We rent teaching robots to universities, course providers and student contests. We need an open, multi-deck research robot on mecanum wheels for mapping, route planning, vision and speech work. A new group has it almost every week. It gets leaned on, carried by whoever is nearest and driven into table legs. One technician then puts it right with hand tools before the next hire, so worn items must come off singly and the wiring must be hard to plug wrongly.

It runs indoors on smooth, level, hard floors. It must carry equipment that we already lend:
- mini PC, 120 mm square and 51 high, M4 on a 75 mm square
- laser scanner, 75 mm across and 53 high, M2.5 on a 60 mm square
- depth camera, 157 mm wide, two M3 30 mm apart
- 7 inch monitor, 166 x 118 mm, M4 at 40 x 25 mm

Our 2 A chargers suit 11.1 V lithium packs and end in keyed two-pin GX12 plugs.

This is a mid-priced product: cost matters, but days off hire matter more. The maker is a small sheet-metal and turning shop. It can't pay off large dedicated tools at this volume, and one fitter builds each robot.

| Need | Target or limit |
|---|---|
| Yearly volume | 100 |
| Size, all fitted | 400 x 400 x 600 mm at most |
| Mass without payload | 7 kg at most |
| Payload | 1 kg, on four M4 50 mm square or under a 20 mm strap |
| Speed with payload, ahead and sideways | at least 0.6 m/s |
| Starting and stopping | 2 m/s², all wheels down |
| Running time | 1.3 h at 40 W |
| Height under chassis | at least 12 mm |
| Scanner's view from its axis | no obstacle over 3°, 12° in all |
| Motor stop | one button; computer stays on |
| Pack change | no tools |
| Handling loads | 25 N sideways on top deck, 30 N back on monitor's top edge, 100 N down on motor stop, 50 N on power button |

## Design

**What a week on hire asks of the drive**

At the limits the robot weighs 8 kg with its payload. Accelerating that at 2 m/s² takes 16 N. A 60 mm wheel on a 0.15 N m motor gives 0.15 / 0.03 = 5 N, so four give 20 N and leave 4 N for rolling drag. A 100 mm wheel would step over more, but the same 20 N would then need 0.25 N m per motor. On smooth floors the small wheel wins.

I take a bought 25 mm, 12 V gearmotor with a 34:1 spur train and an encoder. Under load it turns at 1,400°/s, or 24.4 rad/s, which gives 0.73 m/s. Its peak is 0.4 N m, which is the load case for a blocked wheel.

**Rigid axles, and the bearing I leave out**

Sprung wheels would keep all four loaded on a bad floor, but they add pivots that hirers can bend. The floors are level, so the motors bolt rigidly to the chassis in 2 mm steel angles.

An outer bearing would relieve the gearbox, but needs a second support beyond each wheel. I let the gearbox's own bush carry the wheel. At rest the heaviest-loaded wheel takes about 17.5 N. At the step of the shaft's flat, 17.5 x 31.5 / 5.2 mm³ = 106 MPa. At peak torque the slanted rollers add 13 N sideways at the floor, and 13 x 30 / 5.2 = 75 MPa. A hardened steel shaft stands the sum of 181 MPa once, but it turns under load and the flat's end is a notch: its fatigue life has to be worked out from the maker's steel and the radius there. The bush will wear too, so the gearmotor becomes a service item.

A brass hexagon grips the D-shaft and plugs into the aluminium hub. One central M4 screw releases the wheel.

**Wheels from flat sheet**

Each wheel has eight rollers at 45° between two 1.5 mm aluminium plates with bent tabs. Cast or moulded wheel bodies would need tools that 400 wheels a year can't justify. Both plates of a wheel are the same piece turned over, so the set needs only two hands of plate.

The rollers are TPU moulded on bronze bushes. At 3,200 a year they can carry one small mould. Each runs on a steel tube clamped by an M2 screw, so a torn roller can be changed alone. The price is low clearance: the roller nuts pass the floor by only about 1 mm.

**Letting the scanner see**

On the top deck, about 95 mm behind the 166 mm monitor, the scanner would lose some 80° of its view. It therefore sits on the third deck, scanning about 278 mm above the floor, with camera and monitor overhead.

The columns to the top deck then cross the scan, 146 mm from its axis. Plain 9 mm posts would each hide 3.5°, and 14° together, which fails both limits. I thin them to 5.5 mm necks at that height: 2.2° each and 8.6° in all. Leads to the top deck run directly behind the rear right neck, in its shadow.

**Four decks and a clear way for the battery**

The decks are 2.5 mm 5052 aluminium. From the floor up they hold drives, battery and controller; computer and payload; scanner; then camera, monitor and motor stop.

Carrying the tall posts down to the base would be simple, but a post at x = -60 would stand in the pack's way out. Two folded 2 mm side channels, 82.5 mm high, carry the second deck instead and leave front and back open. Above them stand twelve identical 9 x 87 mm stainless posts, four of them on the necks.

The pack sits in foam in a folded tray, under a hook-and-loop strap. It must rise 42.5 mm to clear the tray. The computer's screw heads allow 45 mm, so this passage is tight.

**Power that a student can't plug wrongly**

A 5.2 Ah, 11.1 V pack holds 58 Wh. Its lead passes a 10 A fuse to the controller board. The motors can draw 4 x 1.5 A, the computer's converter 3 A in use, the display 0.6 A and the board itself 0.3 A: 9.9 A against the power button's 10 A rating, which leaves almost no margin. A computer that loaded the converter fully, at 7 A, would overload button and fuse while the motors peak. The board therefore throttles the motors to keep the total to 8 A, four fifths of what both are rated for: 1 A each in normal use, almost none in that overload.

The mushroom button breaks only the motor rail, so the computer stays on. A diode returns braking current to the pack.

On the board, the pack's lead uses an XT30 plug, the converter a two-way plug, the power button a three-way plug with the middle way empty, and the motor stop a four-way plug with both middle ways empty. If the two switches had the same plug, their leads could be exchanged: the stop would then cut the whole robot and the power button only the motors. With contacts one, two and three pitches apart, a plug forced into a wrong socket meets one pin at most and connects nothing.

Each motor has a six-wire loom, plugged at both ends, that rises through an edged slot in the base. The four loom plugs on the board are alike, so a swap drives the wrong wheel, and here the need for wiring that is hard to plug wrongly is missed. The plugs must differ in ways, and each loom must be tied down beside its own motor, with too short an end to reach another. Where the ties can hold, and how short an end still lets a gearmotor be changed, has to be worked out; until then every wheel must be checked after service. The computer's rear leads drop through a slot, clear of the payload.

**Shapes that suit a hundred a year**

Decks are laser cut and anodised, with no bends. Channels, tray, monitor stand and motor angles are cut and folded, with inside radii of one sheet thickness. Clinched nuts replace loose ones where a spanner wouldn't reach. Posts, necks, hubs and skids are turned from bar; couplings start as hexagon bar. The button holder and stop housing are printed in PETG, flat face down so that their cavities open upward.

**Building it, and getting back in**

The fitter clinches the hardware, then builds drives and wheels on the bench. Skids, drives, tray, controller and side channels go on the base. The second deck follows with the computer and lower posts, then the scanner deck, necks, upper posts and top deck. A 2.5 mm key passed down through each post's upper thread tightens it or holds it against its screw, so posts and necks need no spanner flats.

In service, one screw frees a wheel. With the coupling off as well, two M3 screws and a plug free a gearmotor.

**Verdict against the brief**

- Volume: suited to 100 a year without press tools; not costed.
- Size: met, about 357 x 357 x 512 mm, including power button and volume control.
- Mass: met by estimate, 5.5 kg; to be weighed.
- Payload: met, with four M4 holes 50 mm square and two strap slots behind the computer.
- Speed: met on paper ahead, 0.73 m/s at 12 V, but missed near the pack's 9 V end: 0.73 x 9 / 12 = 0.55 m/s at best. It needs a gearmotor that gives 0.6 m/s under load at 9 V, with no less torque and as hard a shaft. Its winding and ratio have to be worked out, so that 0.15 N m still takes no more than the 1 A that the board leaves each motor; to be tested at 9 V, and sideways because of roller friction.
- Starting and stopping: met by estimate. With the centre of mass 181 mm up and 70 mm behind the front axle, wheels lift at 9.81 x 70 / 181 = 3.8 m/s². A sill struck at full speed could still tip the robot over its front wheels: that takes a 13 mm rise of the centre of mass. Lightly loaded, at 280 rpm, the wheels would reach 0.88 m/s, which holds enough for 0.88² / (2 x 9.81) = 0.039 m, and a faster gearmotor would add to that. The controller therefore holds the speed to 0.73 m/s, enough for 0.73² / (2 x 9.81) = 0.027 m. Turned nylon skids under nose and tail touch the floor after about 11° and raise the 13 mm to about 38 mm; to be tested on a sill.
- Running time: met on paper with a new pack, 58 / 40 = 1.4 h; a pack that has lost a tenth of its capacity only just reaches 1.3 h, and must then be replaced.
- Height under chassis: met, 13 mm at the skids and 16 mm at the motor angles.
- Scanner's view: met, 2.2° and 8.6°, as long as the leads behind the rear right neck are pulled straight.
- Motor stop: met.
- Pack change: met without tools, with 2.5 mm to spare overhead.
- Equipment and charger: met, by the given hole patterns and a GX12 socket.
- Wiring hard to plug wrongly: missed, because the four motor looms can still be swapped.
- Table legs: missed. The power button stands 6.5 mm ahead of the base deck's nose, so a leg can strike it first. With payload, 6.5 kg at 0.73 m/s carries 6.5 x 0.73² / 2 = 1.7 J, and stopping that in 6.5 mm takes about 270 N, against the button's 50 N. It must be set back behind the nose or guarded. A leg beside the nose strikes a front wheel and loads its thin shaft, and in sideways running a leg can crush the volume control, which hangs outside the left wheels: both need guards too.
- Carrying: open. There are no handles, so hirers will lift the robot by its top deck; what the necks see when it hangs from one edge has to be worked out.
- 25 N on the top deck: to be tested. If the rear columns took it all, bending half way between their ends, the neck's 3.1 mm relief would see 12.5 x 70 / 2.9 = 302 MPa; the clamped shoulders should relieve it, but 303 stainless yields at about 240 MPa, so the necks are of aged 17-4 PH, good for 700. This is the frame's weakest place.
- 30 N on the monitor: to be tested. The stand sees 30 x 126 / 40 mm³ = 94 MPa, but one M5 screw passes the moment into the deck.
- 100 N on the motor stop: to be tested. The 120 mm strip of top deck between the posts sees only 5,300 / 118 = 45 MPa, but each rear wheel then carries about 60 N, which puts 60 x 31.5 / 5.2 = 363 MPa on its shaft. Plain steel can yield there, so the gearmotor is ordered with a hardened shaft.
- 50 N on the power button: to be tested, because its printed holder hangs on two small screws.

Rollers, gearmotors and a floor that must stay smooth are the price of this simple drive.

The model below lacks the faster gearmotor, the looms' different plugs, ties and short ends, and protection for power button, wheels and volume control; release waits for all of them, and for the open sums on shaft and necks.

design.py (build123d, millimetres) builds the pieces and their assembly, and ends with product, the parts list, where each made piece names the folder of its shop programs. Its other words: bodies: what moves as one, the first standing still; joins: how the copies of a body hold; joints: a tree, each at 0 in the pose drawn; stops: copies that meet at the end of a range; couples: gears, screws, belts and cables; rolls: how it runs on the floor; cables: drawn only; order: each copy with the way it comes from, and how far; show: about six seconds of the product at work; along: threaded on before the wire is fixed; carries: the load of its use; yearly: how many are made in a year; spec: the ratings, loads, sizes and flows of such a product; drives: what moves each axis; tools: tool points with their payload. Part 1 of 3:

FILE: design.py
"""Four-deck mecanum research robot. It faces -y; +x is its own left side."""
from functools import cache
from math import acos, asin, atan2, cos, degrees, hypot, radians, sin, sqrt, tan

from build123d import *


# ---- Standard sizes
CLEAR = {2: 2.2, 2.5: 2.9, 3: 3.4, 4: 4.5, 5: 5.5}  # clearance holes
PITCH = {2: 0.4, 2.5: 0.45, 3: 0.5, 4: 0.7, 5: 0.8}
TAP_DRILL = {2: 1.6, 2.5: 2.05, 3: 2.5, 4: 3.3}
DRILL_POINT = 118
CLINCH = {2.5: (4.2, 6.3, 1.5), 3: (4.2, 6.3, 1.5), 4: (5.4, 7.9, 2), 5: (6.4, 8.7, 2)}  # shank, body, height
CLINCH_SHANK = 0.9
PAN_HEAD = {2: (4, 1.6), 2.2: (4.2, 1.8), 2.5: (5, 2.1), 2.9: (5.5, 2.4), 3: (5.6, 2.4)}  # ISO 7045: across, high
BUTTON_HEAD = {2.5: (4.7, 1.4, 1.5), 3: (5.7, 1.65, 2), 4: (7.6, 2.2, 2.5)}  # ISO 7380: across, high, key
CAP_HEAD = {4: (7, 4, 3), 5: (8.5, 5, 4)}  # ISO 4762: across, high, key
THIN_NUT = {2: (4, 1), 12: (18, 6)}  # ISO 4035: across flats, high
WASHER_BORE, WASHER_D, WASHER_T = 4.3, 9, 0.8  # ISO 7089, M4

# ---- Wheels
WHEEL_R, WHEEL_W = 30, 30
TRACK, WHEELBASE = 308, 164
CORNERS = {"front left": (1, -1, 34), "front right": (-1, -1, 2), "rear left": (1, 1, 25), "rear right": (-1, 1, 12)}  # side, end, turn
ROLLERS, ROLLER_ANGLE, ROLLER_CIRCLE = 8, 45, 24
ROLLER_L, ROLLER_END_D = 27.6, 8.5
BUSH_D, BUSH_L, BUSH_BORE, BUSH_LEAD = 5, 28.6, 3.5, 0.2  # the tread is moulded on it, and its ends take the thrust
AXLE_D, AXLE_L, AXLE_THREAD, AXLE_SCREW_L, AXLE_CHAMFER = 3.4, 29, 2, 35, 0.2  # a tube that a through screw and its nut clamp between the tabs
PLATE_T, TAB_W, TAB_RELIEF = 1.5, 4.5, 2
PLATE_Z = WHEEL_W / 2 - PLATE_T  # a plate's inner face, from the middle of the wheel
HUB_D, HUB_SPIGOT_D, HUB_SCREW, HUB_SCREWS, HUB_SCREW_CIRCLE = 30, 17, 2.5, 4, 12
HUB_TAPPED, HUB_DRILLED, HUB_CHAMFER = 6, 8, 0.4
HUB_POCKET, HUB_POCKET_PLAY, HUB_POCKET_R, HUB_WEB, HUB_BORE = 7, 0.1, 2, 4, 10
COUPLING_AF, COUPLING_L, COUPLING_PLUG_D, COUPLING_PLUG_L, COUPLING_CHAMFER = 12, 21, 13, 8, 0.5
COUPLING_THREAD, COUPLING_TAPPED, COUPLING_REAMED, SET_SCREW, SET_SCREW_L, SET_SCREW_AT = 4, 10, 9, 3, 4, 4

# ---- Gearmotors: 25GA face with two M3 holes 17 apart, a 7 mm boss and a 4 mm D-shaft
GEARBOX_D, GEARBOX_L, BOSS_D, BOSS_L, MOTOR_SCREW, MOTOR_SCREW_SPAN, GEAR_RATIO = 25, 25, 7, 2.5, 3, 17, 34
SHAFT_D, SHAFT_L, SHAFT_FLAT, GEARBOX_FACE_T = 4, 14.5, 1.5, 4
CAN_D, CAN_L, ROTOR_SHAFT_D = 24.4, 43, 2
ENCODER_Z, ENCODER_T, ENCODER_SOCKET_AT = -(GEARBOX_L + CAN_L + 2), 1.6, 10

# ---- Decks and posts
DECK_T, BASE_TOP, SIDE_H, POST_L, NECK_L = 2.5, 65, 82.5, 87, 56
BASE_Z = BASE_TOP - DECK_T
DECK2_Z = BASE_TOP + SIDE_H
DECK2_TOP = DECK2_Z + DECK_T
DECK3_Z = DECK2_TOP + POST_L
DECK3_TOP = DECK3_Z + DECK_T
DECK4_Z = DECK3_Z + NECK_L + POST_L
DECK4_TOP = DECK4_Z + DECK_T
DECK_R, DECK_STRETCH, DECK_W, DECK_CORNER, DECK3_FRONT, DECK3_CORNER = 160, 14, 304, 30, -42, 8
TALL_POST, SIDE_POST = (60, 133), (140, 33)
POST_D, POST_THREAD, POST_TAPPED, POST_DRILLED, POST_CHAMFER, POST_HOLE = 9, 4, 10, 13, 0.3, 4.3
POST_SOCKET, POST_SOCKET_L, POST_PILOT_D, POST_PILOT_L = 2.55, 4, 2.6, 6  # for a 2.5 mm hexagon key, under the upper thread
NECK_D, STUD_L, STUD_RELIEF_D, STUD_RELIEF_W, STUD_RELIEF_R, STUD_CHAMFER = 5.5, 8, 3.1, 1.5, 0.5, 0.5
REAR_NECK_L, REAR_STUD_L = NECK_L - DECK_T - WASHER_T, 12  # it stands on a washer
SIDE_STUD_L = 12  # clinched in the side brackets
NOTCH_W, NOTCH_FROM, NOTCH_L = 7, 9.5, 14  # cable way behind the rear right post
EDGING_T, EDGING_LIP = 0.8, 1.2
DECK2_SLOT_X, DECK2_SLOT = 75, (9, 54, 1)
PORT_SLOT_Y, PORT_SLOT = 51, (84, 12)  # under the computer's rear sockets
PAYLOAD_Y, PAYLOAD_HOLES, PAYLOAD_STRAP_X = 90, 50, 35  # behind the computer: VESA 50 for M4, and slots for a 20 mm strap
DECK3_SLOT_Y, DECK3_SLOT = 115, (30, 8)
DECK3_SPARE_HOLES = [(40, 84), (56, 76), (62, 108), (72, 112), (96, 67), (96, 85)]
BASE_W, BASE_L, EAR_SPAN, EAR_L, NOSE_R, NOSE_W, NOSE_FROM, NOSE_CORNER = 240, 350, 314, 92, 236, 256, 120, 7  # the tail is like the nose
NOSE_SLOT_R, NOSE_SLOT_W, NOSE_SLOTS = 220, 6, [(-28.5, -18), (-12, -2), (2, 12), (18, 28.5)]  # degrees from the centre line
LOOM_SLOT_X, LOOM_SLOT_Y, LOOM_SLOT = 25, (-13, 84), (20, 8)
SKID_Y, SKID_D, SKID_L, SKID_ROUND, SKID_SCREW_L = 145, 20, 49.5, 3, 12  # under nose and tail, 13 over the floor

# ---- Folded pieces; each inside radius is one thickness
BRACKET_T = 2
SIDE_L, SIDE_FLANGE = 84, 19
FAN_D, FAN_HOLES = 48, 40  # pattern of a 50 mm fan
MOUNT_W, MOUNT_FLANGE, MOUNT_BELOW, MOUNT_CORNER, MOUNT_HOLES_X, MOUNT_HOLE_Y = 40, 39, 14, 13, (87, 109.5), 14.5
MOUNT_SLOT_AT, MOUNT_SLOT_L, MOUNT_SPARE_Y = 18, 8, 14
MOTOR_FACE_X = BASE_W / 2 - BRACKET_T
TRAY_T, TRAY_W, TRAY_L, TRAY_H, TRAY_Y, TRAY_GAP, TRAY_RELIEF = 1.5, 162, 75, 47, -59.5, 0.3, 0.5  # corners with a gap and a relief
TRAY_SCREWS = (72, 24)
STAND_W, STAND_FRONT, STAND_BACK, STAND_SCREW_Y, STAND_TOP = 60, -110, -80, -97, 100

# ---- Equipment
BATTERY, BATTERY_X, BATTERY_CORNER, PAD_T, CRADLE_T, CRADLE_END = (116, 62, 30), -10, 3, 10, 8, 8  # the pack passes between the tray and the deck above
LINER_H, LINER_NOTCH, PULL_TAB, PULL_TAB_X = 22, 8, (20, 16, 0.8), -35
LINER_T = (TRAY_L - BATTERY[1]) / 2 - TRAY_T
STRAP_W, STRAP_T, STRAP_SLOT = 20, 1.2, (3.5, 23)
BOARD, BOARD_Y, BOARD_HOLES, BOARD_HOLE_D, BOARD_CORNER, STANDOFF_L = (130, 80, 1.6), 35, (120, 70), 3.2, 3, 12
BOARD_Z = BASE_Z + STANDOFF_L
BOARD_TOP = BOARD_Z + BOARD[2]
MOTOR_SOCKET_Y, POWER_PINS, SIGNAL_PITCH = 34, (3.96, 1.7), 2.5  # pitch and hole of JST VH, pitch of JST XH
INLET_SOCKET, INLET_PINS = (59, 22), (5, 1.8)  # on the board, from the pack: XT30, which no other lead fits, with its pitch and hole
POWER_SOCKET = (45, 22)  # on the board, to the converter: two-way JST VH
SWITCH_SOCKET, SWITCH_PINS = (58, 7), (2 * POWER_PINS[0], POWER_PINS[1])  # on the board, to the power button: three-way JST VH without its middle pin
STOP_SOCKET, STOP_PINS = (58, -10), (3 * POWER_PINS[0], POWER_PINS[1])  # on the board, to the motor stop: four-way JST VH without its middle pins, so that no VH plug meets two pins of another's socket
OUTLET_SOCKET, CHARGE_SOCKET = (35, 21), (45, 34)  # on the board, JST XH: to the display and from the charging socket
USB_SOCKET = (48, -33)  # on the board, JST XH
HOUSINGS = {"motor": (17.4, 5.8, 7), "inlet": (10.2, 5.2, 10.7), "power": (8, 8.5, 9.5), "switch": (12, 8.5, 9.5), "stop": (16, 8.5, 9.5), "outlet": (7.4, 5.8, 7), "charge": (9.9, 5.8, 7), "data": (12.4, 5.8, 7), "encoder": (14, 4.5, 6)}  # header: long, wide, high
HOUSING_WALL, HOUSING_FLOOR, PLUG_PROUD, PLUG_GRIP = 0.8, 2, 3, 0.04
CONVERTER, CONVERTER_Y, CONVERTER_SCREWS, CONVERTER_EAR_T = (46, 32, 18), 114, 54, 2
SPEAKER_W, SPEAKER_DEPTH, SPEAKER_SCREWS, SPEAKER_EAR_L, SPEAKER_CONE_D, SPEAKER_SLEEVE_L = 38, 19, 45, 13, 31, 5
BUTTON_Z, BUTTON_THREAD, BUTTON_NUT_AF, BUTTON_L = 75, 16, 19, 16  # M16 x 1 panel button
HOLDER_D, HOLDER_L, HOLDER_FACE_T, HOLDER_SPAN, HOLDER_FOOT = 26, 12, 2.8, 42, (1.5, 9)
HOLDER_SCREWS, HOLDER_SCREW_AT, HOLDER_PILOT, HOLDER_PLAY = 24, 8.5, (1.7, 6.5), 0.3
HOLDER_Y = -BASE_L / 2 - HOLDER_FACE_T - 0.2
PANEL_Y, PANEL_X, PANEL_THREAD = 140, {"fuse": -26, "charge": 8}, 12  # M12 x 1
FUSE_BODY_L, FUSE_TAB, FUSE_TAB_Y, RECEPTACLE, CHARGING_BODY_L = 22, (4.8, 0.8, 7), 3, (7.5, 3.6, 15), 22  # 4.8 mm quick-connect tabs
STOP_Y, STOP_D, STOP_H, STOP_TOP_T, STOP_WINDOW, MUSHROOM_D, MUSHROOM_H = 60, 38, 30, 4, (10, 14), 30, 20  # on the top deck, behind the display
STOP_SCREW, STOP_SCREW_L, STOP_SCREWS, STOP_PILOT = 2.9, 9.5, 28, (2.3, 9)
PC_W, PC_H, PC_FOOT, PC_Y, PC_CORNER, VESA = 120, 46, 4.5, -18, 8, 75  # VESA 75 with M4 underneath
PC_VENTS, PC_VENT_PITCH, PC_PORT_Z, VIDEO_SOCKET_Y = 13, 6.6, 33, -31
PC_USB_Y = (-30, -12)
PC_USB_X, PC_HDMI_X, PC_POWER_X = (10, 30), -13, -32  # in the back
USB_TONGUE, HDMI_TONGUE, BARREL, PLUG_L = (12, 4.5, 9), (14, 4.5, 8), (5.5, 9), 30  # USB A, HDMI A, 5.5 mm barrel
DISPLAY_BARREL, ANGLED_OUT, ANGLED_DOWN = (4, 9), 9, 22  # 4 x 1.7 barrel, which the 19 V plug can't enter; where an angled plug's lead leaves
LIDAR_D, LIDAR_BASE_H, LIDAR_GAP, LIDAR_H, LIDAR_SCREWS, LIDAR_FLANGE_T, LIDAR_SPINDLE = 75, 26.5, 1.2, 53, 60, 2.5, 20
ADAPTER, ADAPTER_AT = (44, 24, 10), (-84, 92)
CAMERA_W, CAMERA_H, CAMERA_DEPTH, CAMERA_TILT, CAMERA_FRONT, CAMERA_UNDER = 157, 29, 40, 15, 13.5, 4.5
CAMERA_LENSES, CAMERA_LENS_D, CAMERA_MICS, CAMERA_SENSOR_X = (-34, 13, 36.5), 12, 113, -21.5
HINGE_Y, HINGE_H, HINGE_PIN_D, KNUCKLE_W, KNUCKLE_R = -145, 7, 3, 25, 3.5
FOOT_W, FOOT_T, FOOT_FRONT, FOOT_BACK, LUG_SPAN, LUG_TOP, FOOT_SCREWS = 90, 3, 6, 25, 44, 3, (15, 15)
DISPLAY, DISPLAY_LEAN, DISPLAY_AT, SCREEN, SCREEN_TOP = (166, 118, 15), 20, (-112.5, 401), (150, 85), 8
BEZEL_RIM, BEZEL_STEP, SEAM = 4.5, 0.7, 0.4
DISPLAY_SCREW_X, DISPLAY_SCREW_UP, DISPLAY_PORTS = 20, (65, 90), {"video": (-55, 35), "power": (-40, 55)}
TIE_W, TIE_T, POST_TIE_Z, POST_TIE_SPAN, POST_TIE_TURN, SIDE_TIE_Z, SIDE_TIE_ROOM = 2.5, 1, 189, 12, -50, 124, 13
POD_AT, POD_LEAN, POD_L = (170, -18, 66), 17, 44

XC, YC, ZC, LOW, HIGH = Align.CENTER, Align.CENTER, Align.CENTER, Align.MIN, Align.MAX
UP, DOWN = (XC, YC, LOW), (XC, YC, HIGH)
SIDES = (1, -1)


def four(x, y, y0=0):
    return [(i * x, y0 + j * y) for j in (-1, 1) for i in SIDES]


MOUNT_SCREWS = {name: [(side * x, end * WHEELBASE / 2 + j * MOUNT_HOLE_Y) for x in MOUNT_HOLES_X for j in SIDES] for name, (side, end, _) in CORNERS.items()}
BASE_NUTS = four(*TRAY_SCREWS, TRAY_Y) + [(i * CONVERTER_SCREWS / 2, CONVERTER_Y) for i in SIDES]
STANDOFFS = four(BOARD_HOLES[0] / 2, BOARD_HOLES[1] / 2, BOARD_Y)
STRAP_SLOTS_X = [BATTERY_X + i * (BATTERY[0] + STRAP_T) / 2 for i in SIDES]
LOOM_SLOTS = [(i * LOOM_SLOT_X, y) for i in SIDES for y in LOOM_SLOT_Y]
SKIDS = [(0, i * SKID_Y) for i in SIDES]
LIDAR_HOLES = four(LIDAR_SCREWS / 2, LIDAR_SCREWS / 2)
AT_NOTCH = Location((-TALL_POST[0], TALL_POST[1]), degrees(atan2(TALL_POST[1], -TALL_POST[0])))
HUB_HOLES = [(HUB_SCREW_CIRCLE * cos(a), HUB_SCREW_CIRCLE * sin(a)) for a in (radians(360 * (k + 0.5) / HUB_SCREWS) for k in range(HUB_SCREWS))]


# ---- Sketches that several pieces share
def strip(corners, t):
    """Section of a sheet folded along a centre line."""
    points = [Vector(*c) for c in corners]
    ways = [(b - a).normalized() for a, b in zip(points, points[1:])]
    normals = [Vector(-w.Y, w.X) for w in ways]
    mitres = [(a + b) / (1 + a.dot(b)) * t / 2 for a, b in zip(normals[:1] + normals, normals + normals[-1:])]
    with BuildSketch() as section:
        Polygon(*[p - m for p, m in zip(points, mitres)], *[p + m for p, m in zip(points, mitres)][::-1], align=None)
        for k in range(1, len(points) - 1):
            inward = mitres[k] * (1 if ways[k - 1].cross(ways[k]).Z > 0 else -1)
            fillet(section.vertices().sort_by_distance(points[k] + inward)[0], t)
            fillet(section.vertices().sort_by_distance(points[k] - inward)[0], 2 * t)
    return section.sketch


def round_deck():
    """Outline of the upper decks, with the holes for the rear posts and the cable notch."""
    with BuildSketch() as deck:
        SlotCenterToCenter(DECK_STRETCH, 2 * DECK_R, rotation=90)
        Rectangle(DECK_W, 3 * DECK_R, mode=Mode.INTERSECT)
        fillet(deck.vertices().filter_by(lambda v: abs(abs(v.X) - DECK_W / 2) < 0.01), DECK_CORNER)
        with Locations(AT_NOTCH):
            SlotCenterPoint((NOTCH_FROM + NOTCH_L, 0), (NOTCH_FROM, 0), NOTCH_W, mode=Mode.SUBTRACT)
        with Locations(four(*TALL_POST)[2:]):
            Circle(POST_HOLE / 2, mode=Mode.SUBTRACT)
    return deck.sketch


def tapped_hole(size, tapped, drilled):
    """A blind tapped hole from z = 0 downward, with the drill's point."""
    r = TAP_DRILL[size] / 2
    with BuildPart() as hole:
        with BuildSketch(Plane.XZ):
            Polygon((0, 0), (0, -drilled - r / tan(radians(DRILL_POINT / 2))), (r, -drilled), (r, -tapped), (size / 2, -tapped), (size / 2, 0), align=None)
        revolve(axis=Axis.Z)
    return hole.part


# ---- Decks
def make_base_deck():
    nose_y = NOSE_R - BASE_L / 2
    with BuildPart() as deck:
        with BuildSketch() as plan:
            Rectangle(NOSE_W, BASE_L + 2)
            for end in SIDES:
                with Locations((0, end * nose_y)):
                    Circle(NOSE_R, mode=Mode.INTERSECT)
            flare = (NOSE_W - BASE_W) / 2
            waist = [(BASE_W / 2, NOSE_FROM - 2), (BASE_W / 2, 2 - NOSE_FROM), (NOSE_W / 2, -NOSE_FROM - flare), (NOSE_W, 0), (NOSE_W / 2, NOSE_FROM + flare)]
            for side in SIDES:
                Polygon(*[(side * x, side * y) for x, y in waist], align=None, mode=Mode.SUBTRACT)
            fillet(plan.vertices().filter_by(lambda v: abs(v.X) > BASE_W / 2 - 1), NOSE_CORNER)
            RectangleRounded(EAR_SPAN, EAR_L, 2)
            fillet(plan.vertices().filter_by(lambda v: abs(abs(v.X) - BASE_W / 2) < 0.01 and abs(v.Y) < EAR_L), 2)
            for end in SIDES:
                for start, stop in NOSE_SLOTS:
                    SlotArc(Edge.make_circle(NOSE_SLOT_R, Plane((0, -end * nose_y, 0)), end * 90 + start, end * 90 + stop), NOSE_SLOT_W, mode=Mode.SUBTRACT)
            with Locations(LOOM_SLOTS):
                SlotOverall(*LOOM_SLOT, mode=Mode.SUBTRACT)
            with Locations([(x, TRAY_Y) for x in STRAP_SLOTS_X]):
                RectangleRounded(*STRAP_SLOT, 1, mode=Mode.SUBTRACT)
        extrude(amount=DECK_T)
        with Locations([p for screws in MOUNT_SCREWS.values() for p in screws]):
            Hole(CLEAR[3] / 2)
        with Locations(four(*SIDE_POST) + SKIDS):
            Hole(CLEAR[4] / 2)
        with Locations(BASE_NUTS + STANDOFFS):
            Hole(CLINCH[3][0] / 2)
        with Locations([(i * HOLDER_SCREWS / 2, HOLDER_Y + HOLDER_SCREW_AT) for i in SIDES]):
            Hole(DECK_T / 2)
    return deck.part


def make_computer_deck():
    with BuildPart() as deck:
        extrude(round_deck(), DECK_T)
        with BuildSketch():
            with Locations([(i * DECK2_SLOT_X, 0) for i in SIDES]):
                RectangleRounded(*DECK2_SLOT)
            with Locations((0, PORT_SLOT_Y)):
                SlotOverall(*PORT_SLOT)
            with Locations([(i * PAYLOAD_STRAP_X, PAYLOAD_Y) for i in SIDES]):
                RectangleRounded(*STRAP_SLOT, 1)
        extrude(amount=DECK_T, mode=Mode.SUBTRACT)
        with Locations(four(*TALL_POST)[:2]):
            Hole(POST_HOLE / 2)
        with Locations(four(*SIDE_POST) + four(VESA / 2, VESA / 2, PC_Y) + four(PAYLOAD_HOLES / 2, PAYLOAD_HOLES / 2, PAYLOAD_Y)):
            Hole(CLEAR[4] / 2)
        with Locations([(x, PANEL_Y) for x in PANEL_X.values()]):
            Hole(PANEL_THREAD / 2 + 0.15)
    return deck.part


def make_lidar_deck():
    with BuildPart() as deck:
        with BuildSketch() as plan:
            add(round_deck())
            with Locations((0, DECK3_FRONT)):
                Rectangle(2 * DECK_W, DECK_W, align=(XC, HIGH), mode=Mode.SUBTRACT)
            fillet(plan.vertices().group_by(Axis.Y)[0], DECK3_CORNER)
            with Locations((0, DECK3_SLOT_Y)):
                SlotOverall(*DECK3_SLOT, mode=Mode.SUBTRACT)
        extrude(amount=DECK_T)
        with Locations(four(*SIDE_POST)):
            Hole(POST_HOLE / 2)
        with Locations(LIDAR_HOLES):
            Hole(2.5 / 2)  # tapped M2.5
        with Locations([(i * x, y) for x, y in DECK3_SPARE_HOLES for i in SIDES] + four(ADAPTER_AT[0], (ADAPTER[1] + TIE_T) / 2, ADAPTER_AT[1])):
            Hole(CLEAR[3] / 2)
    return deck.part


def make_top_deck():
    with BuildPart() as deck:
        extrude(round_deck(), DECK_T)
        with Locations(four(*TALL_POST)[:2]):
            Hole(POST_HOLE / 2)
        with Locations([(i * FOOT_SCREWS[0], HINGE_Y + FOOT_SCREWS[1]) for i in SIDES] + [(i * STOP_SCREWS / 2, STOP_Y) for i in SIDES]):
            Hole(CLEAR[3] / 2)
        with Locations((0, STAND_SCREW_Y)):
            Hole(CLEAR[5] / 2)
    return deck.part


# ---- Folded pieces
def make_side_bracket():
    """A channel whose web's outside lies on x = 0. Nuts are clinched in its lower flange, studs in its upper one."""
    mid = BRACKET_T / 2
    with BuildPart() as bracket:
        extrude(Plane.XZ * strip([(-SIDE_FLANGE, mid), (-mid, mid), (-mid, SIDE_H - mid), (-SIDE_FLANGE, SIDE_H - mid)], BRACKET_T), SIDE_L / 2, both=True)
        fillet(bracket.edges().filter_by(Axis.Z).group_by(Axis.X)[0], 2)
        with Locations(Plane((0, 0, SIDE_H / 2), x_dir=(0, 1, 0), z_dir=(1, 0, 0))):
            Hole(FAN_D / 2, BRACKET_T)
            with GridLocations(FAN_HOLES, FAN_HOLES, 2, 2):
                Hole(CLEAR[3] / 2, BRACKET_T)
        for z, d in ((BRACKET_T, CLINCH[4][0]), (SIDE_H, POST_THREAD)):
            with Locations([(SIDE_POST[0] - DECK_W / 2, j * SIDE_POST[1], z) for j in SIDES]):
                Hole(d / 2, BRACKET_T)
    return bracket.part


def make_motor_bracket():
    """An angle; the origin is where the motor's axis meets its inside face."""
    mid, top = BRACKET_T / 2, BASE_Z - WHEEL_R
    with BuildPart() as bracket:
        extrude(Plane.XZ * strip([(mid, -MOUNT_BELOW), (mid, top - mid), (BRACKET_T - MOUNT_FLANGE, top - mid)], BRACKET_T), MOUNT_W / 2, both=True)
        fillet(bracket.edges().filter_by(Axis.X).group_by(Axis.Z)[0], MOUNT_CORNER)
        fillet(bracket.edges().filter_by(Axis.Z).group_by(Axis.X)[0], 3)
        with BuildSketch(Plane.YZ):
            Circle(BOSS_D / 2 + 0.1)
            with Locations([(0, i * MOTOR_SCREW_SPAN / 2) for i in SIDES] + [(i * MOUNT_SPARE_Y, z) for i in SIDES for z in (2, MOUNT_SLOT_AT - 2)]):
                Circle(CLEAR[MOTOR_SCREW] / 2)
            with Locations((0, MOUNT_SLOT_AT)):
                SlotOverall(MOUNT_SLOT_L, CLEAR[4], rotation=90)
        extrude(amount=BRACKET_T, mode=Mode.SUBTRACT)
        with Locations([(x - MOTOR_FACE_X, j * MOUNT_HOLE_Y, top) for x in MOUNT_HOLES_X for j in SIDES]):
            Hole(CLINCH[3][0] / 2, BRACKET_T)
    return bracket.part


def make_battery_tray():
    mid, bend = TRAY_T / 2, 2 * TRAY_T
    channel = lambda span: strip([(mid - span / 2, TRAY_H), (mid - span / 2, mid), (span / 2 - mid, mid), (span / 2 - mid, TRAY_H)], TRAY_T)
    with BuildPart() as tray:
        extrude(Plane.XZ * channel(TRAY_W), TRAY_L / 2 - bend - TRAY_RELIEF, both=True)
        extrude(Plane.YZ * channel(TRAY_L), TRAY_W / 2 - bend - TRAY_RELIEF, both=True)
        with BuildSketch(Plane.XY.offset(bend + TRAY_RELIEF)):  # front and back cover the ends of the side walls
            with GridLocations(0, TRAY_L - TRAY_T, 1, 2):
                Rectangle(TRAY_W, TRAY_T)
            with GridLocations(TRAY_W - TRAY_T, 0, 2, 1):
                Rectangle(TRAY_T, TRAY_L - 2 * (TRAY_T + TRAY_GAP))
        extrude(amount=TRAY_H - bend - TRAY_RELIEF)
        with BuildSketch():
            with Locations([(x, 0) for x in STRAP_SLOTS_X]):
                RectangleRounded(*STRAP_SLOT, 1)
            with Locations(four(*TRAY_SCREWS)):
                Circle(CLEAR[3] / 2)
        extrude(amount=TRAY_T, mode=Mode.SUBTRACT)
        with Locations(Plane((0, -TRAY_L / 2, TRAY_H / 2), x_dir=(1, 0, 0), z_dir=(0, -1, 0))):
            with GridLocations(SPEAKER_SCREWS, 0, 2, 1):
                Hole(CLINCH[2.5][0] / 2, TRAY_T)
    return tray.part


LEAN = radians(DISPLAY_LEAN)
DISPLAY_PLANE = Plane((0, *DISPLAY_AT), x_dir=(1, 0, 0), z_dir=(0, -cos(LEAN), sin(LEAN)))
DISPLAY_SCREWS = [(i * DISPLAY_SCREW_X, up) for up in DISPLAY_SCREW_UP for i in SIDES]


def make_display_stand():
    """The origin is the stand's screw, on the top deck."""
    mid = BRACKET_T / 2
    leg = DISPLAY_PLANE.offset(-DISPLAY[2] - mid)
    leg = Plane(leg.origin - Vector(0, STAND_SCREW_Y, DECK4_TOP), leg.x_dir, leg.z_dir)
    top, back = leg.from_local_coords((0, STAND_TOP, 0)), STAND_BACK - STAND_SCREW_Y - mid
    knee = top.Z - (top.Y - back) / tan(LEAN)
    with BuildPart() as stand:
        extrude(Plane.YZ * strip([(STAND_FRONT - STAND_SCREW_Y, mid), (back, mid), (back, knee), (top.Y, top.Z)], BRACKET_T), STAND_W / 2, both=True)
        fillet(stand.edges().filter_by(Axis.Z).group_by(Axis.Y)[0] + stand.edges().sort_by_distance(top + (STAND_W, 0, 0))[:1] + stand.edges().sort_by_distance(top - (STAND_W, 0, 0))[:1], 3)
        with Locations((0, 0, BRACKET_T)):
            Hole(CLINCH[5][0] / 2, BRACKET_T)
        with BuildSketch(leg):
            with Locations(DISPLAY_SCREWS):
                Circle(CLEAR[4] / 2)
        extrude(amount=BRACKET_T, both=True, mode=Mode.SUBTRACT)
    return stand.part


# ---- Posts
def make_post():
    """A key that passes down through the upper thread tightens it, together with the neck below, or holds it against a screw."""
    with BuildPart() as post:
        Cylinder(POST_D / 2, POST_L, align=UP)
        chamfer(post.edges().filter_by(GeomType.CIRCLE), POST_CHAMFER)
        with Locations(Pos(0, 0, POST_L), Rot(180, 0, 0)):
            add(tapped_hole(POST_THREAD, POST_TAPPED, POST_DRILLED), mode=Mode.SUBTRACT)
        with BuildSketch(Plane.XZ):
            r, top = POST_PILOT_D / 2, POST_L - POST_DRILLED
            Polygon((0, top), (0, top - POST_PILOT_L - r / tan(radians(DRILL_POINT / 2))), (r, top - POST_PILOT_L), (r, top), align=None)
        revolve(axis=Axis.Z, mode=Mode.SUBTRACT)
        with BuildSketch(Plane.XY.offset(top)):
            RegularPolygon(POST_SOCKET / 2, 6, major_radius=False)
        extrude(amount=-POST_SOCKET_L, mode=Mode.SUBTRACT)
    return post.part


def neck(length, lower_stud):
    """The thin rod that crosses the lidar's scan, with a stud at each end. The thread's relief meets the shoulder in a radius."""
    core, major = STUD_RELIEF_D / 2, POST_THREAD / 2
    stud = lambda l: [(NECK_D / 2, 0), (core, 0), (core, STUD_RELIEF_W - major + core), (major, STUD_RELIEF_W), (major, l - STUD_CHAMFER), (major - STUD_CHAMFER, l), (0, l)]
    with BuildPart() as rod:
        with BuildSketch(Plane.XZ) as section:
            Polygon(*[(r, -z) for r, z in stud(lower_stud)][::-1], *[(r, length + z) for r, z in stud(STUD_L)], align=None)
            fillet([section.vertices().sort_by_distance((core, z))[0] for z in (0, length)], STUD_RELIEF_R)
        revolve(axis=Axis.Z)
    return rod.part


def make_front_neck():
    return neck(NECK_L, STUD_L)


def make_rear_neck():
    return neck(REAR_NECK_L, REAR_STUD_L)


def make_skid():
    """It hangs from z = 0 under the base deck, where its screw enters, and catches the robot when it tips."""
    with BuildPart() as skid:
        Cylinder(SKID_D / 2, SKID_L, align=DOWN)
        fillet(skid.edges().sort_by(Axis.Z)[0], SKID_ROUND)
        add(tapped_hole(POST_THREAD, POST_TAPPED, POST_DRILLED), mode=Mode.SUBTRACT)
    return skid.part


# ---- Wheels
def wheel_plate(hand):
    """The inner face lies on z = 0, and the tabs are bent down from it."""
    a = radians(ROLLER_ANGLE)
    corner = (AXLE_L / 2 - PLATE_Z * cos(a)) / sin(a)  # where the tab's inner face meets the plate's
    root = corner - PLATE_T * tan(a / 2)
    reach = (PLATE_Z - AXLE_L / 2 * cos(a)) / sin(a) - PLATE_T * tan(a / 2)  # from the bend to the axle
    inner = ROLLER_CIRCLE - TAB_W / 2
    with BuildPart() as tab:
        with BuildSketch(Plane.XZ.offset(-root)):
            with Locations((ROLLER_CIRCLE, PLATE_T / 2)):
                Rectangle(TAB_W, PLATE_T)
        revolve(axis=Axis((0, root, -PLATE_T), (-1, 0, 0)), revolution_arc=ROLLER_ANGLE)
        with BuildSketch(Plane((ROLLER_CIRCLE, AXLE_L / 2 * sin(a), AXLE_L / 2 * cos(a) - PLATE_Z), x_dir=(1, 0, 0), z_dir=(0, sin(a), cos(a)))):
            Rectangle(TAB_W, reach, align=(XC, HIGH))
            Circle(TAB_W / 2)
            Circle(CLEAR[AXLE_THREAD] / 2, mode=Mode.SUBTRACT)
        extrude(amount=PLATE_T)
    with BuildSketch() as notch:
        with Locations((inner - TAB_RELIEF, root)):
            Rectangle(WHEEL_R, WHEEL_R, align=(LOW, LOW))
        with Locations((inner - TAB_RELIEF / 2, root)):
            Circle(TAB_RELIEF / 2)
    with BuildPart() as plate:
        with BuildSketch():
            Circle(hypot(inner + TAB_W, root))
            with PolarLocations(0, ROLLERS):
                add(notch.sketch, mode=Mode.SUBTRACT)
            Circle(HUB_SPIGOT_D / 2 + 0.1, mode=Mode.SUBTRACT)
            with Locations(HUB_HOLES):
                Circle(CLEAR[HUB_SCREW] / 2, mode=Mode.SUBTRACT)
        extrude(amount=PLATE_T)
        with PolarLocations(0, ROLLERS):
            add(tab.part)
        if hand < 0:
            mirror(about=Plane.XZ, mode=Mode.REPLACE)
    return plate.part


def make_right_hand_plate():
    return wheel_plate(1)


def make_left_hand_plate():
    return wheel_plate(-1)


def make_wheel_hub():
    """The coupling enters from -z, its screw from +z."""
    floor = HUB_POCKET - WHEEL_W / 2
    with BuildPart() as hub:
        Cylinder(HUB_D / 2, 2 * PLATE_Z)
        chamfer(hub.edges().filter_by(GeomType.CIRCLE), HUB_CHAMFER)
        Cylinder(HUB_SPIGOT_D / 2, WHEEL_W)
        chamfer(hub.edges().filter_by(lambda e: abs(e.center().Z) > WHEEL_W / 2 - 0.01), HUB_CHAMFER)
        Hole(CLEAR[COUPLING_THREAD] / 2)
        with Locations((0, 0, floor + HUB_WEB)):
            Cylinder(HUB_BORE / 2, WHEEL_W, align=UP, mode=Mode.SUBTRACT)
        with BuildSketch(Plane.XY.offset(floor)) as pocket:
            RegularPolygon((COUPLING_AF + HUB_POCKET_PLAY) / 2, 6, major_radius=False, rotation=30)
            fillet(pocket.vertices(), HUB_POCKET_R)
        extrude(amount=-HUB_POCKET, mode=Mode.SUBTRACT)
        chamfer(hub.faces().sort_by(Axis.Z)[0].inner_wires()[0].edges(), HUB_CHAMFER)
        with Locations(Pos(0, 0, PLATE_Z), Rot(180, 0, 0) * Pos(0, 0, PLATE_Z)):
            with Locations(HUB_HOLES):
                add(tapped_hole(HUB_SCREW, HUB_TAPPED, HUB_DRILLED), mode=Mode.SUBTRACT)
    return hub.part


def make_coupling():
    """The motor's shaft enters at z = 0; the far end's corners are turned off to enter the hub."""
    corner_r, plug_r, c = COUPLING_AF / sqrt(3), COUPLING_PLUG_D / 2, COUPLING_CHAMFER
    with BuildPart() as coupling:
        with BuildSketch():
            RegularPolygon(COUPLING_AF / 2, 6, major_radius=False)
        extrude(amount=COUPLING_L)
        with BuildSketch(Plane.XZ):
            step = COUPLING_L - COUPLING_PLUG_L
            Polygon((SHAFT_D / 2, c), (SHAFT_D / 2 + c, 0), (corner_r - 2.5 * c, 0), (corner_r + c, 3 * c), (corner_r + c, step), (plug_r, step), (plug_r, COUPLING_L - 2 * c), (plug_r - 2 * c, COUPLING_L),
                    (COUPLING_THREAD / 2, COUPLING_L), (COUPLING_THREAD / 2, COUPLING_L - COUPLING_TAPPED), (TAP_DRILL[COUPLING_THREAD] / 2, COUPLING_L - COUPLING_TAPPED),
                    (TAP_DRILL[COUPLING_THREAD] / 2, COUPLING_REAMED + 1), (SHAFT_D / 2, COUPLING_REAMED + 0.8), align=None)
        revolve(axis=Axis.Z, mode=Mode.INTERSECT)
        with Locations(Plane((0, 0, SET_SCREW_AT), z_dir=(0, 1, 0))):
            Cylinder(SET_SCREW / 2, COUPLING_AF, align=UP, mode=Mode.SUBTRACT)
    return coupling.part


def make_roller():
    """The crown keeps the wheel's outline round from one roller to the next."""
    end, half = ROLLER_END_D / 2, ROLLER_L / 2
    with BuildPart() as roller:
        with BuildSketch(Plane.XZ):
            with BuildLine():
                ThreePointArc((end, -half), (WHEEL_R - ROLLER_CIRCLE, 0), (end, half))
                Polyline((end, half), (BUSH_D / 2, half), (BUSH_D / 2, -half), (end, -half))
            make_face()
        revolve(axis=Axis.Z)
    return roller.part


def tube(d, bore, length, edge):
    with BuildPart() as part:
        Cylinder(d / 2, length)
        chamfer(part.edges().filter_by(GeomType.CIRCLE), edge)
        Hole(bore / 2)
    return part.part


def make_roller_bush():
    return tube(BUSH_D, BUSH_BORE, BUSH_L, BUSH_LEAD)


def make_roller_axle():
    return tube(AXLE_D, CLEAR[AXLE_THREAD], AXLE_L, AXLE_CHAMFER)


# ---- Small made pieces
def make_button_holder():
    """Its face lies on z = 0 with the button's axis on z; +y is up. The hexagon behind holds the nut."""
    deck = BASE_TOP - BUTTON_Z
    with BuildPart() as holder:
        with BuildSketch():
            Circle(HOLDER_D / 2)
            foot = [(HOLDER_SPAN / 2, deck), (HOLDER_SPAN / 2, deck + HOLDER_FOOT[0]), (HOLDER_D / 2 - 1, deck + HOLDER_FOOT[1])]
            Polygon(*foot, *[(-x, y) for x, y in foot[::-1]], align=None)
            Circle((BUTTON_THREAD + HOLDER_PLAY) / 2, mode=Mode.SUBTRACT)
        extrude(amount=-HOLDER_L)
        with BuildSketch(Plane.XY.offset(-HOLDER_FACE_T)):
            RegularPolygon((BUTTON_NUT_AF + HOLDER_PLAY) / 2, 6, major_radius=False)
            with Locations((0, deck)):
                Rectangle(2 * HOLDER_SPAN, HOLDER_D, align=(XC, HIGH))
                Rectangle(BUTTON_NUT_AF * 0.7, 4)
        extrude(amount=-HOLDER_L, mode=Mode.SUBTRACT)
        with Locations([Plane((i * HOLDER_SCREWS / 2, deck, -HOLDER_SCREW_AT), z_dir=(0, 1, 0)) for i in SIDES]):
            Cylinder(HOLDER_PILOT[0] / 2, HOLDER_PILOT[1], align=UP, mode=Mode.SUBTRACT)
    return holder.part


def make_stop_housing():
    """It lifts the stop switch's body over the deck. The hexagon inside holds the nut, and the leads leave at the back."""
    with BuildPart() as body:
        Cylinder(STOP_D / 2, STOP_H, align=UP)
        chamfer(body.edges().sort_by(Axis.Z)[-1], 1)
        with BuildSketch():
            RegularPolygon((BUTTON_NUT_AF + HOLDER_PLAY) / 2, 6, major_radius=False, rotation=30)
        extrude(amount=STOP_H - STOP_TOP_T, mode=Mode.SUBTRACT)
        Hole((BUTTON_THREAD + HOLDER_PLAY) / 2)
        Box(STOP_WINDOW[0], STOP_D, STOP_WINDOW[1], align=(XC, LOW, LOW), mode=Mode.SUBTRACT)
        with GridLocations(STOP_SCREWS, 0, 2, 1):
            Cylinder(STOP_PILOT[0] / 2, STOP_PILOT[1], align=UP, mode=Mode.SUBTRACT)
    return body.part


def make_controller_board():
    with BuildPart() as board:
        with BuildSketch():
            RectangleRounded(*BOARD[:2], BOARD_CORNER)
            with GridLocations(*BOARD_HOLES, 2, 2):
                Circle(BOARD_HOLE_D / 2, mode=Mode.SUBTRACT)
            for places, (pitch, hole) in (([INLET_SOCKET], INLET_PINS), ([POWER_SOCKET], POWER_PINS), ([SWITCH_SOCKET], SWITCH_PINS), ([STOP_SOCKET], STOP_PINS)):
                with Locations(*places):
                    with GridLocations(0, pitch, 1, 2):
                        Circle(hole / 2, mode=Mode.SUBTRACT)
        extrude(amount=BOARD[2])
    return board.part


def make_battery_pad():
    with BuildPart() as pad:
        with BuildSketch():
            RectangleRounded(BATTERY[0] - 4, TRAY_L - 4 * TRAY_T, 2)
        extrude(amount=PAD_T)
    return pad.part


def make_battery_cradle():
    """A foam frame that fills the tray from front to back round the battery, with ways for the strap."""
    with BuildPart() as cradle:
        with BuildSketch():
            RectangleRounded(BATTERY[0] + 2 * CRADLE_END, TRAY_L - 2 * TRAY_T, 2)
            RectangleRounded(*BATTERY[:2], BATTERY_CORNER, mode=Mode.SUBTRACT)
            RectangleRounded(BATTERY[0] + STRAP_T + STRAP_SLOT[0], STRAP_SLOT[1], 1, mode=Mode.SUBTRACT)
        extrude(amount=CRADLE_T)
    return cradle.part


def make_battery_liner():
    """A foam wall on the cradle, between the pack and a long side of the tray. The speaker's nuts lie sunk in its notches."""
    with BuildPart() as liner:
        with BuildSketch():
            RectangleRounded(BATTERY[0] + CRADLE_END, LINER_H, 2, align=(XC, LOW))
            with Locations([(i * SPEAKER_SCREWS / 2 - BATTERY_X, 0) for i in SIDES]):
                SlotCenterToCenter(2 * (TRAY_H / 2 - TRAY_T - PAD_T - CRADLE_T), LINER_NOTCH, rotation=90, mode=Mode.SUBTRACT)
        extrude(amount=LINER_T)
    return liner.part


# ---- Bought: the gearmotor. Its face lies on z = 0, and +x is up
def make_gearbox():
    with BuildPart() as box:
        Cylinder(GEARBOX_D / 2, GEARBOX_L, align=DOWN)
        chamfer(box.edges().filter_by(GeomType.CIRCLE), 0.4)
        Cylinder(BOSS_D / 2, BOSS_L, align=UP)
        with Locations((0, 0, -GEARBOX_FACE_T)):
            Cylinder(GEARBOX_D / 2 - 0.8, GEARBOX_L - GEARBOX_FACE_T - 2, align=DOWN, mode=Mode.SUBTRACT)
        Hole(SHAFT_D / 2 + 0.02)
        with GridLocations(MOTOR_SCREW_SPAN, 0, 2, 1):
            Cylinder(MOTOR_SCREW / 2, GEARBOX_FACE_T, align=DOWN, mode=Mode.SUBTRACT)
        with GridLocations(0, 15, 1, 2):  # pins and cluster gears of the spur train
            Cylinder(1.6, GEARBOX_L - 1, align=DOWN)
            with Locations((0, 0, -10), (0, 0, -15), (0, 0, -20.5)):
                Cylinder(3.9, 2)
    return box.part


def make_output_shaft():
    with BuildPart() as shaft:
        Cylinder(SHAFT_D / 2, SHAFT_L, align=UP)
        chamfer(shaft.edges().sort_by(Axis.Z)[-1], 0.3)
        with Locations((SHAFT_FLAT, 0, BOSS_L + 2)):
            Box(SHAFT_D, SHAFT_D, SHAFT_L, align=(LOW, YC, LOW), mode=Mode.SUBTRACT)
        Cylinder(SHAFT_D / 2, 17.8, align=DOWN)
        Cylinder(1, 21, align=DOWN)  # pilot, which runs in the pinion
        with Locations((0, 0, BOSS_L + 0.1)):
            Cylinder(3, 0.6, align=UP)  # retaining ring
        with Locations((0, 0, -GEARBOX_FACE_T - 0.1)):
            Cylinder(5.6, 3.5, align=DOWN)  # output gear
    return shaft.part


def make_motor_can():
    with BuildPart() as can:
        with Locations((0, 0, -GEARBOX_L)):
            Cylinder(CAN_D / 2, CAN_L, align=DOWN)
        fillet(can.edges().filter_by(GeomType.CIRCLE), 0.8)
        with Locations((0, 0, -GEARBOX_L - 2)):
            Cylinder(8.2, CAN_L - 4, align=DOWN, mode=Mode.SUBTRACT)
        Hole(ROTOR_SHAFT_D / 2 + 0.02)
        with GridLocations(0, CAN_D, 1, 2):
            with Locations((0, 0, 7 - GEARBOX_L - CAN_L)):
                Box(9, 10, 4.5, mode=Mode.SUBTRACT)  # vents at the brushes
        with BuildSketch(Plane.XY.offset(-GEARBOX_L - 2.5), Plane.XY.offset(3 - GEARBOX_L - CAN_L)):  # seams of the end plates
            Circle(CAN_D)
            Circle(CAN_D / 2 - SEAM, mode=Mode.SUBTRACT)
        extrude(amount=-SEAM, mode=Mode.SUBTRACT)
    return can.part


def make_motor_rotor():
    front, back = -GEARBOX_L - 2.1, -GEARBOX_L - CAN_L + 2.1
    with BuildPart() as rotor:
        with BuildSketch(Plane.XZ):
            r = ROTOR_SHAFT_D / 2
            Polygon((1.05, -18), (1.05, -21.2), (0, -21.2), (0, ENCODER_Z - 7), (r, ENCODER_Z - 7), (r, back), (3, back), (3, back + 9), (7.8, back + 9), (7.8, front - 3), (2, front - 3), (2, front), (r, front), (r, -22.5), (3.3, -22.5), (3.3, -18), align=None)
        revolve(axis=Axis.Z)
    return rotor.part


ENCODER_SOCKET = Plane((-ENCODER_SOCKET_AT, 0, ENCODER_Z - ENCODER_T), x_dir=(0, -1, 0), z_dir=(0, 0, -1)).location


def make_encoder_board():
    with BuildPart() as board:
        with BuildSketch(Plane.XY.offset(ENCODER_Z)):
            Circle(CAN_D / 2)
            Circle(2, mode=Mode.SUBTRACT)
        extrude(amount=-ENCODER_T)
        with Locations([(0, j * 9, ENCODER_Z) for j in SIDES]):
            Box(2.5, 0.6, -ENCODER_Z - GEARBOX_L - CAN_L, align=UP)  # motor terminals
        with Locations((0, 0, ENCODER_Z - ENCODER_T)):
            with PolarLocations(8.5, 2, -45, 180):
                Box(1.5, 4, 4, align=DOWN)  # Hall sensors
        with Locations(ENCODER_SOCKET):
            add(header("encoder"))  # JST PH, six ways
    return board.part


def make_encoder_magnet():
    with BuildPart() as magnet:
        with BuildSketch(Plane.XY.offset(ENCODER_Z - 3)):
            Circle(7)
            Circle(ROTOR_SHAFT_D / 2, mode=Mode.SUBTRACT)
        extrude(amount=-3)
    return magnet.part


# ---- Bought: computer and sensors
PC_SIDE = Plane((PC_W / 2, 0, PC_PORT_Z), x_dir=(0, 1, 0), z_dir=(1, 0, 0))
PC_USB = [Plane((-PC_W / 2, y, PC_PORT_Z + 2), x_dir=(0, -1, 0), z_dir=(-1, 0, 0)) for y in PC_USB_Y]
PC_HDMI, PC_POWER, *PC_BACK_USB = (Plane((x, PC_W / 2, PC_PORT_Z + 2), x_dir=(-1, 0, 0), z_dir=(0, 1, 0)) for x in (PC_HDMI_X, PC_POWER_X, *PC_USB_X))


def make_computer():
    with BuildPart() as pc:
        with BuildSketch(Plane.XY.offset(PC_FOOT)):
            RectangleRounded(PC_W, PC_W, PC_CORNER)
        extrude(amount=PC_H)
        chamfer(pc.edges().group_by(Axis.Z)[-1], 1)
        fillet(pc.edges().group_by(Axis.Z)[0], 1.5)
        with BuildSketch(Plane.XY.offset(PC_FOOT + PC_H)):  # seam of the lid
            RectangleRounded(PC_W - 3, PC_W - 3, PC_CORNER - 1.5)
            RectangleRounded(PC_W - 4, PC_W - 4, PC_CORNER - 2, mode=Mode.SUBTRACT)
        extrude(amount=-0.5, mode=Mode.SUBTRACT)
        with GridLocations(VESA, VESA, 2, 2):
            Cylinder(6, PC_FOOT, align=UP)
            Cylinder(2, 8, align=UP, mode=Mode.SUBTRACT)
        with BuildSketch(Plane.XZ.offset(PC_W / 2), Plane.XZ.offset(3 - PC_W / 2)):
            with Locations((0, PC_FOOT + 11.5)):
                with GridLocations(PC_VENT_PITCH, 0, PC_VENTS, 1):
                    SlotOverall(12, 3, rotation=90)
        extrude(amount=-3, mode=Mode.SUBTRACT)
        with BuildSketch(Plane.XZ.offset(PC_W / 2)):  # aerial socket
            with Locations((46, PC_H - 5)):
                Circle(4)
                Circle(2.5, mode=Mode.SUBTRACT)
        extrude(amount=2)
        with BuildSketch(PC_SIDE):  # audio, video, network and two USB sockets, and a case screw
            for y, z, w, h in ((-9, 1, 5, 15), (5, 0, 15, 12), (18, 1, 5, 14), (26, 1, 5, 14)):
                with Locations((y, z)):
                    Rectangle(w, h)
            with Locations((-49, -3), (42, -17)):
                Circle(2.5)
        extrude(amount=-6, mode=Mode.SUBTRACT)
        with BuildSketch(PC_SIDE.offset(-6)):  # the sockets' tongues and the screw's head
            with Locations([(y - 0.6, 1) for y in (-9, 18, 26)]):
                Rectangle(1.8, 11)
            with Locations((42, -17)):
                Circle(2.1)
        extrude(amount=5)
        with Locations(PC_USB + PC_BACK_USB):
            Box(*USB_TONGUE, align=DOWN, mode=Mode.SUBTRACT)
        with Locations(PC_HDMI):
            Box(*HDMI_TONGUE, align=DOWN, mode=Mode.SUBTRACT)
        with Locations(PC_POWER):
            Cylinder(BARREL[0] / 2, BARREL[1], align=DOWN, mode=Mode.SUBTRACT)
    return pc.part


def make_video_socket():
    """DE-15."""
    with BuildPart() as socket:
        with BuildSketch():
            RectangleRounded(30, 11, 1)
        extrude(amount=0.6)
        with BuildSketch() as shell:
            Trapezoid(17, 8, 80, rotation=180)
            fillet(shell.vertices(), 2)
            with GridLocations(25, 0, 2, 1):
                RegularPolygon(2.6, 6)
        extrude(amount=4.5)
        with Locations((0, 0, 4.5)):
            with GridLocations(25, 0, 2, 1):
                Hole(1.3, 3.5)
            with GridLocations(2.3, 2, 5, 3):
                Hole(0.5, 2)
    return socket.part

def make_lidar_base():
    with BuildPart() as base:
        with BuildSketch():
            RectangleRounded(LIDAR_SCREWS + 8, LIDAR_SCREWS + 8, 4)
            with Locations(LIDAR_HOLES):
                Circle(CLEAR[2.5] / 2, mode=Mode.SUBTRACT)
        extrude(amount=LIDAR_FLANGE_T)
        Cylinder(LIDAR_D / 2, LIDAR_BASE_H, align=UP)
        chamfer(base.edges().sort_by(Axis.Z)[-1], 0.5)
        with Locations((0, 0, LIDAR_BASE_H)):
            Hole(LIDAR_SPINDLE / 2 + 0.03, 12)
            with Locations((0, 0, -12)):
                Cylinder(LIDAR_SPINDLE / 2 + 8, 8.2, align=DOWN, mode=Mode.SUBTRACT)  # room of the motor's rotor
        with Locations(Plane((0, LIDAR_D / 2 - 1, 7), z_dir=(0, 1, 0))):
            Cylinder(3, 6, align=UP)
    return base.part


def make_lidar_head():
    with BuildPart() as head:
        with Locations((0, 0, LIDAR_BASE_H + LIDAR_GAP)):
            Cylinder(LIDAR_D / 2, LIDAR_H - LIDAR_BASE_H - LIDAR_GAP, align=UP)
            fillet(head.edges().sort_by(Axis.Z)[-1], 3.5)
            Cylinder(LIDAR_SPINDLE / 2, LIDAR_GAP + 12.1, align=DOWN)
        with Locations((0, 0, LIDAR_BASE_H - 12.1)):
            Cylinder(LIDAR_SPINDLE / 2 + 7.5, 8, align=DOWN)
        with Locations(Rot(0, 0, 20)):  # windows of the laser and the receiver
            with Locations([Plane((x, LIDAR_D / 2 - 8, LIDAR_H - 14), z_dir=(0, 1, 0)) for x in (-13, 13)]):
                Cylinder(5.5, 10, align=UP, mode=Mode.SUBTRACT)
    return head.part


def make_camera_foot():
    """The origin is on the tilt axis."""
    with BuildPart() as foot:
        with BuildSketch(Plane.XY.offset(-HINGE_H)):
            with Locations((0, -FOOT_FRONT)):
                RectangleRounded(FOOT_W, FOOT_FRONT + FOOT_BACK, 4, align=(XC, LOW))
            with Locations([(i * FOOT_SCREWS[0], FOOT_SCREWS[1]) for i in SIDES]):
                Circle(3 / 2, mode=Mode.SUBTRACT)
        extrude(amount=FOOT_T)
        with BuildSketch(Plane.YZ):
            Polygon((-FOOT_FRONT, LUG_TOP), (-FOOT_FRONT, -HINGE_H), (FOOT_FRONT, -HINGE_H), (KNUCKLE_R, 1), (1.5, LUG_TOP), align=None)
        extrude(amount=LUG_SPAN / 2, both=True)
        with BuildSketch(Plane.YZ):
            Polygon((-FOOT_FRONT - 1, 1), (-KNUCKLE_R - 0.7, 1), (-KNUCKLE_R - 0.7, FOOT_T - HINGE_H), (FOOT_BACK, FOOT_T - HINGE_H), (FOOT_BACK, HINGE_H), (-FOOT_FRONT - 1, HINGE_H), align=None)
            Circle(HINGE_PIN_D / 2, mode=Mode.SUBTRACT)
        extrude(amount=KNUCKLE_W / 2, both=True, mode=Mode.SUBTRACT)
    return foot.part


CAMERA_FACE = Plane((0, -CAMERA_FRONT, CAMERA_UNDER + CAMERA_H / 2), x_dir=(1, 0, 0), z_dir=(0, -1, 0))
CAMERA_RECESS, LENS_DEPTH = 0.8, 2


def make_camera():
    """Level, with the origin on the tilt axis."""
    with BuildPart() as camera:
        with BuildSketch(CAMERA_FACE):
            SlotOverall(CAMERA_W, CAMERA_H)
        extrude(amount=-CAMERA_DEPTH)
        fillet(camera.edges().group_by(Axis.Y)[0], 2)
        fillet(camera.edges().group_by(Axis.Y)[-1], 1)
        with BuildSketch(CAMERA_FACE):
            SlotOverall(CAMERA_W - 7, CAMERA_H - 7)
        extrude(amount=-CAMERA_RECESS, mode=Mode.SUBTRACT)
        with BuildSketch(CAMERA_FACE):
            with Locations([(x, 0) for x in CAMERA_LENSES]):
                Circle(CAMERA_LENS_D / 2)
            with GridLocations(CAMERA_MICS, 0, 2, 1):
                Circle(0.9)
            with Locations([(CAMERA_SENSOR_X, j * 4.3) for j in SIDES]):
                Circle(1.6)
        extrude(amount=-CAMERA_RECESS - LENS_DEPTH, mode=Mode.SUBTRACT)
        with BuildSketch(CAMERA_FACE.offset(-4)):  # seam of the front cover
            SlotOverall(CAMERA_W + 2, CAMERA_H + 2)
            SlotOverall(CAMERA_W - 2 * SEAM, CAMERA_H - 2 * SEAM, mode=Mode.SUBTRACT)
        extrude(amount=-SEAM, mode=Mode.SUBTRACT)
        with BuildSketch(CAMERA_FACE.offset(-6)):  # cooling grooves in the ends
            with GridLocations(CAMERA_W, 5, 2, 2):
                Rectangle(3, 1.2)
        extrude(amount=10 - CAMERA_DEPTH, mode=Mode.SUBTRACT)
        with BuildSketch(Plane.YZ):
            Circle(KNUCKLE_R)
            Rectangle(2 * KNUCKLE_R, CAMERA_UNDER + 1, align=(XC, LOW))
            Circle(HINGE_PIN_D / 2, mode=Mode.SUBTRACT)
        extrude(amount=KNUCKLE_W / 2, both=True)
    return camera.part


def make_camera_lens():
    with BuildPart() as lens:
        Cylinder(CAMERA_LENS_D / 2, LENS_DEPTH - 0.4, align=UP)
        with Locations((0, 0, LENS_DEPTH - 0.4)):
            Cone(CAMERA_LENS_D / 4, CAMERA_LENS_D / 2 - 0.8, 0.8, align=DOWN, mode=Mode.SUBTRACT)  # the hood round the lens
        with Locations((0, 0, LENS_DEPTH - 1.2)):
            Cone(2.4, 1.2, 0.6, align=UP)
    return lens.part


SCREEN_AT = (0, DISPLAY[1] - SCREEN_TOP - SCREEN[1] / 2)
DISPLAY_BACK = {name: Plane((x, up, -DISPLAY[2]), x_dir=(-1, 0, 0), z_dir=(0, 0, -1)) for name, (x, up) in DISPLAY_PORTS.items()}


def make_display():
    """Its face lies on z = 0, its lower edge on y = 0."""
    with BuildPart() as display:
        with BuildSketch():
            RectangleRounded(*DISPLAY[:2], 3, align=(XC, LOW))
        extrude(amount=-DISPLAY[2])
        fillet(display.edges().group_by(Axis.Z)[-1], 1.5)
        fillet(display.edges().group_by(Axis.Z)[0], 2.5)
        with Locations((0, DISPLAY[1] / 2)):  # the bezel steps down inside its rim
            Box(DISPLAY[0] - 2 * BEZEL_RIM, DISPLAY[1] - 2 * BEZEL_RIM, BEZEL_STEP, align=DOWN, mode=Mode.SUBTRACT)
        with Locations(SCREEN_AT):
            Box(*SCREEN, 3, align=DOWN, mode=Mode.SUBTRACT)
        chamfer(display.faces().filter_by(Axis.Z).sort_by(Axis.Z)[-2].inner_wires()[0].edges(), 0.8)
        with BuildSketch(Plane.XY.offset(-DISPLAY[2] / 3)):  # seam of the back cover
            with Locations((0, DISPLAY[1] / 2)):
                Rectangle(DISPLAY[0] + 2, DISPLAY[1] + 2)
                RectangleRounded(DISPLAY[0] - 2 * SEAM, DISPLAY[1] - 2 * SEAM, 3 - SEAM, mode=Mode.SUBTRACT)
        extrude(amount=-SEAM, mode=Mode.SUBTRACT)
        with Locations([(*p, -DISPLAY[2]) for p in DISPLAY_SCREWS]):
            Cylinder(2, 8, align=UP, mode=Mode.SUBTRACT)
        with Locations(DISPLAY_BACK["video"]):
            Box(*HDMI_TONGUE, align=DOWN, mode=Mode.SUBTRACT)
        with Locations(DISPLAY_BACK["power"]):
            Cylinder(DISPLAY_BARREL[0] / 2, DISPLAY_BARREL[1], align=DOWN, mode=Mode.SUBTRACT)
    return display.part


def make_screen():
    with BuildPart() as screen:
        Box(*SCREEN, 1.5, align=UP)
    return screen.part


def make_speaker():
    """Its back lies on z = 0."""
    with BuildPart() as speaker:
        with BuildSketch():
            RectangleRounded(SPEAKER_W, SPEAKER_W, 3)
        extrude(amount=SPEAKER_DEPTH)
        fillet(speaker.edges().group_by(Axis.Z)[-1], 1)
        with BuildSketch():
            SlotCenterToCenter(SPEAKER_SCREWS, 8)
            with GridLocations(SPEAKER_SCREWS, 0, 2, 1):
                Circle(CLEAR[2.5] / 2, mode=Mode.SUBTRACT)
        extrude(amount=SPEAKER_EAR_L)
        with Locations(Plane((0, SPEAKER_W / 2, SPEAKER_DEPTH / 2), z_dir=(0, 1, 0))):
            Cone(2.2, 1.5, SPEAKER_SLEEVE_L, align=UP)  # the lead's sleeve
        with BuildSketch(Plane.XY.offset(SPEAKER_DEPTH)):  # rim of the cone
            Circle(SPEAKER_CONE_D / 2 + 1.2)
        extrude(amount=0.6)
        with BuildSketch(Plane.XZ):  # surround and dome
            r, z = SPEAKER_CONE_D / 2, SPEAKER_DEPTH
            with BuildLine():
                Polyline((0, z - 0.5), (0, z + 1), (r, z + 1), (r, z - 2), (r - 1, z - 2))
                ThreePointArc((r - 1, z - 2), (r - 2.5, z - 0.6), (r - 4, z - 2))
                ThreePointArc((r - 4, z - 2), (r / 3, z - 0.8), (0, z - 0.5))
            make_face()
        revolve(axis=Axis.Z, mode=Mode.SUBTRACT)
    return speaker.part


# ---- Bought: supply and wiring
def make_battery():
    with BuildPart() as battery:
        Box(*BATTERY, align=UP)
        fillet(battery.edges(), BATTERY_CORNER)
        with Locations((PULL_TAB_X, BATTERY_CORNER - BATTERY[1] / 2, BATTERY[2])):
            Box(*PULL_TAB, align=(XC, LOW, LOW))  # a loop of tape to lift it by, lying flat
    return battery.part


def make_strap():
    """The origin is under the middle of the battery, on the base's underside."""
    inside = DECK_T + TRAY_T + PAD_T + BATTERY[2]
    with BuildPart() as strap:
        with BuildSketch(Plane.XZ) as loop:
            with Locations((0, -STRAP_T)):
                Rectangle(BATTERY[0] + 2 * STRAP_T, inside + 2 * STRAP_T, align=(XC, LOW))
            fillet(loop.vertices(), 3)
            Rectangle(BATTERY[0], inside, align=(XC, LOW), mode=Mode.SUBTRACT)
        extrude(amount=STRAP_W / 2, both=True)
    return strap.part
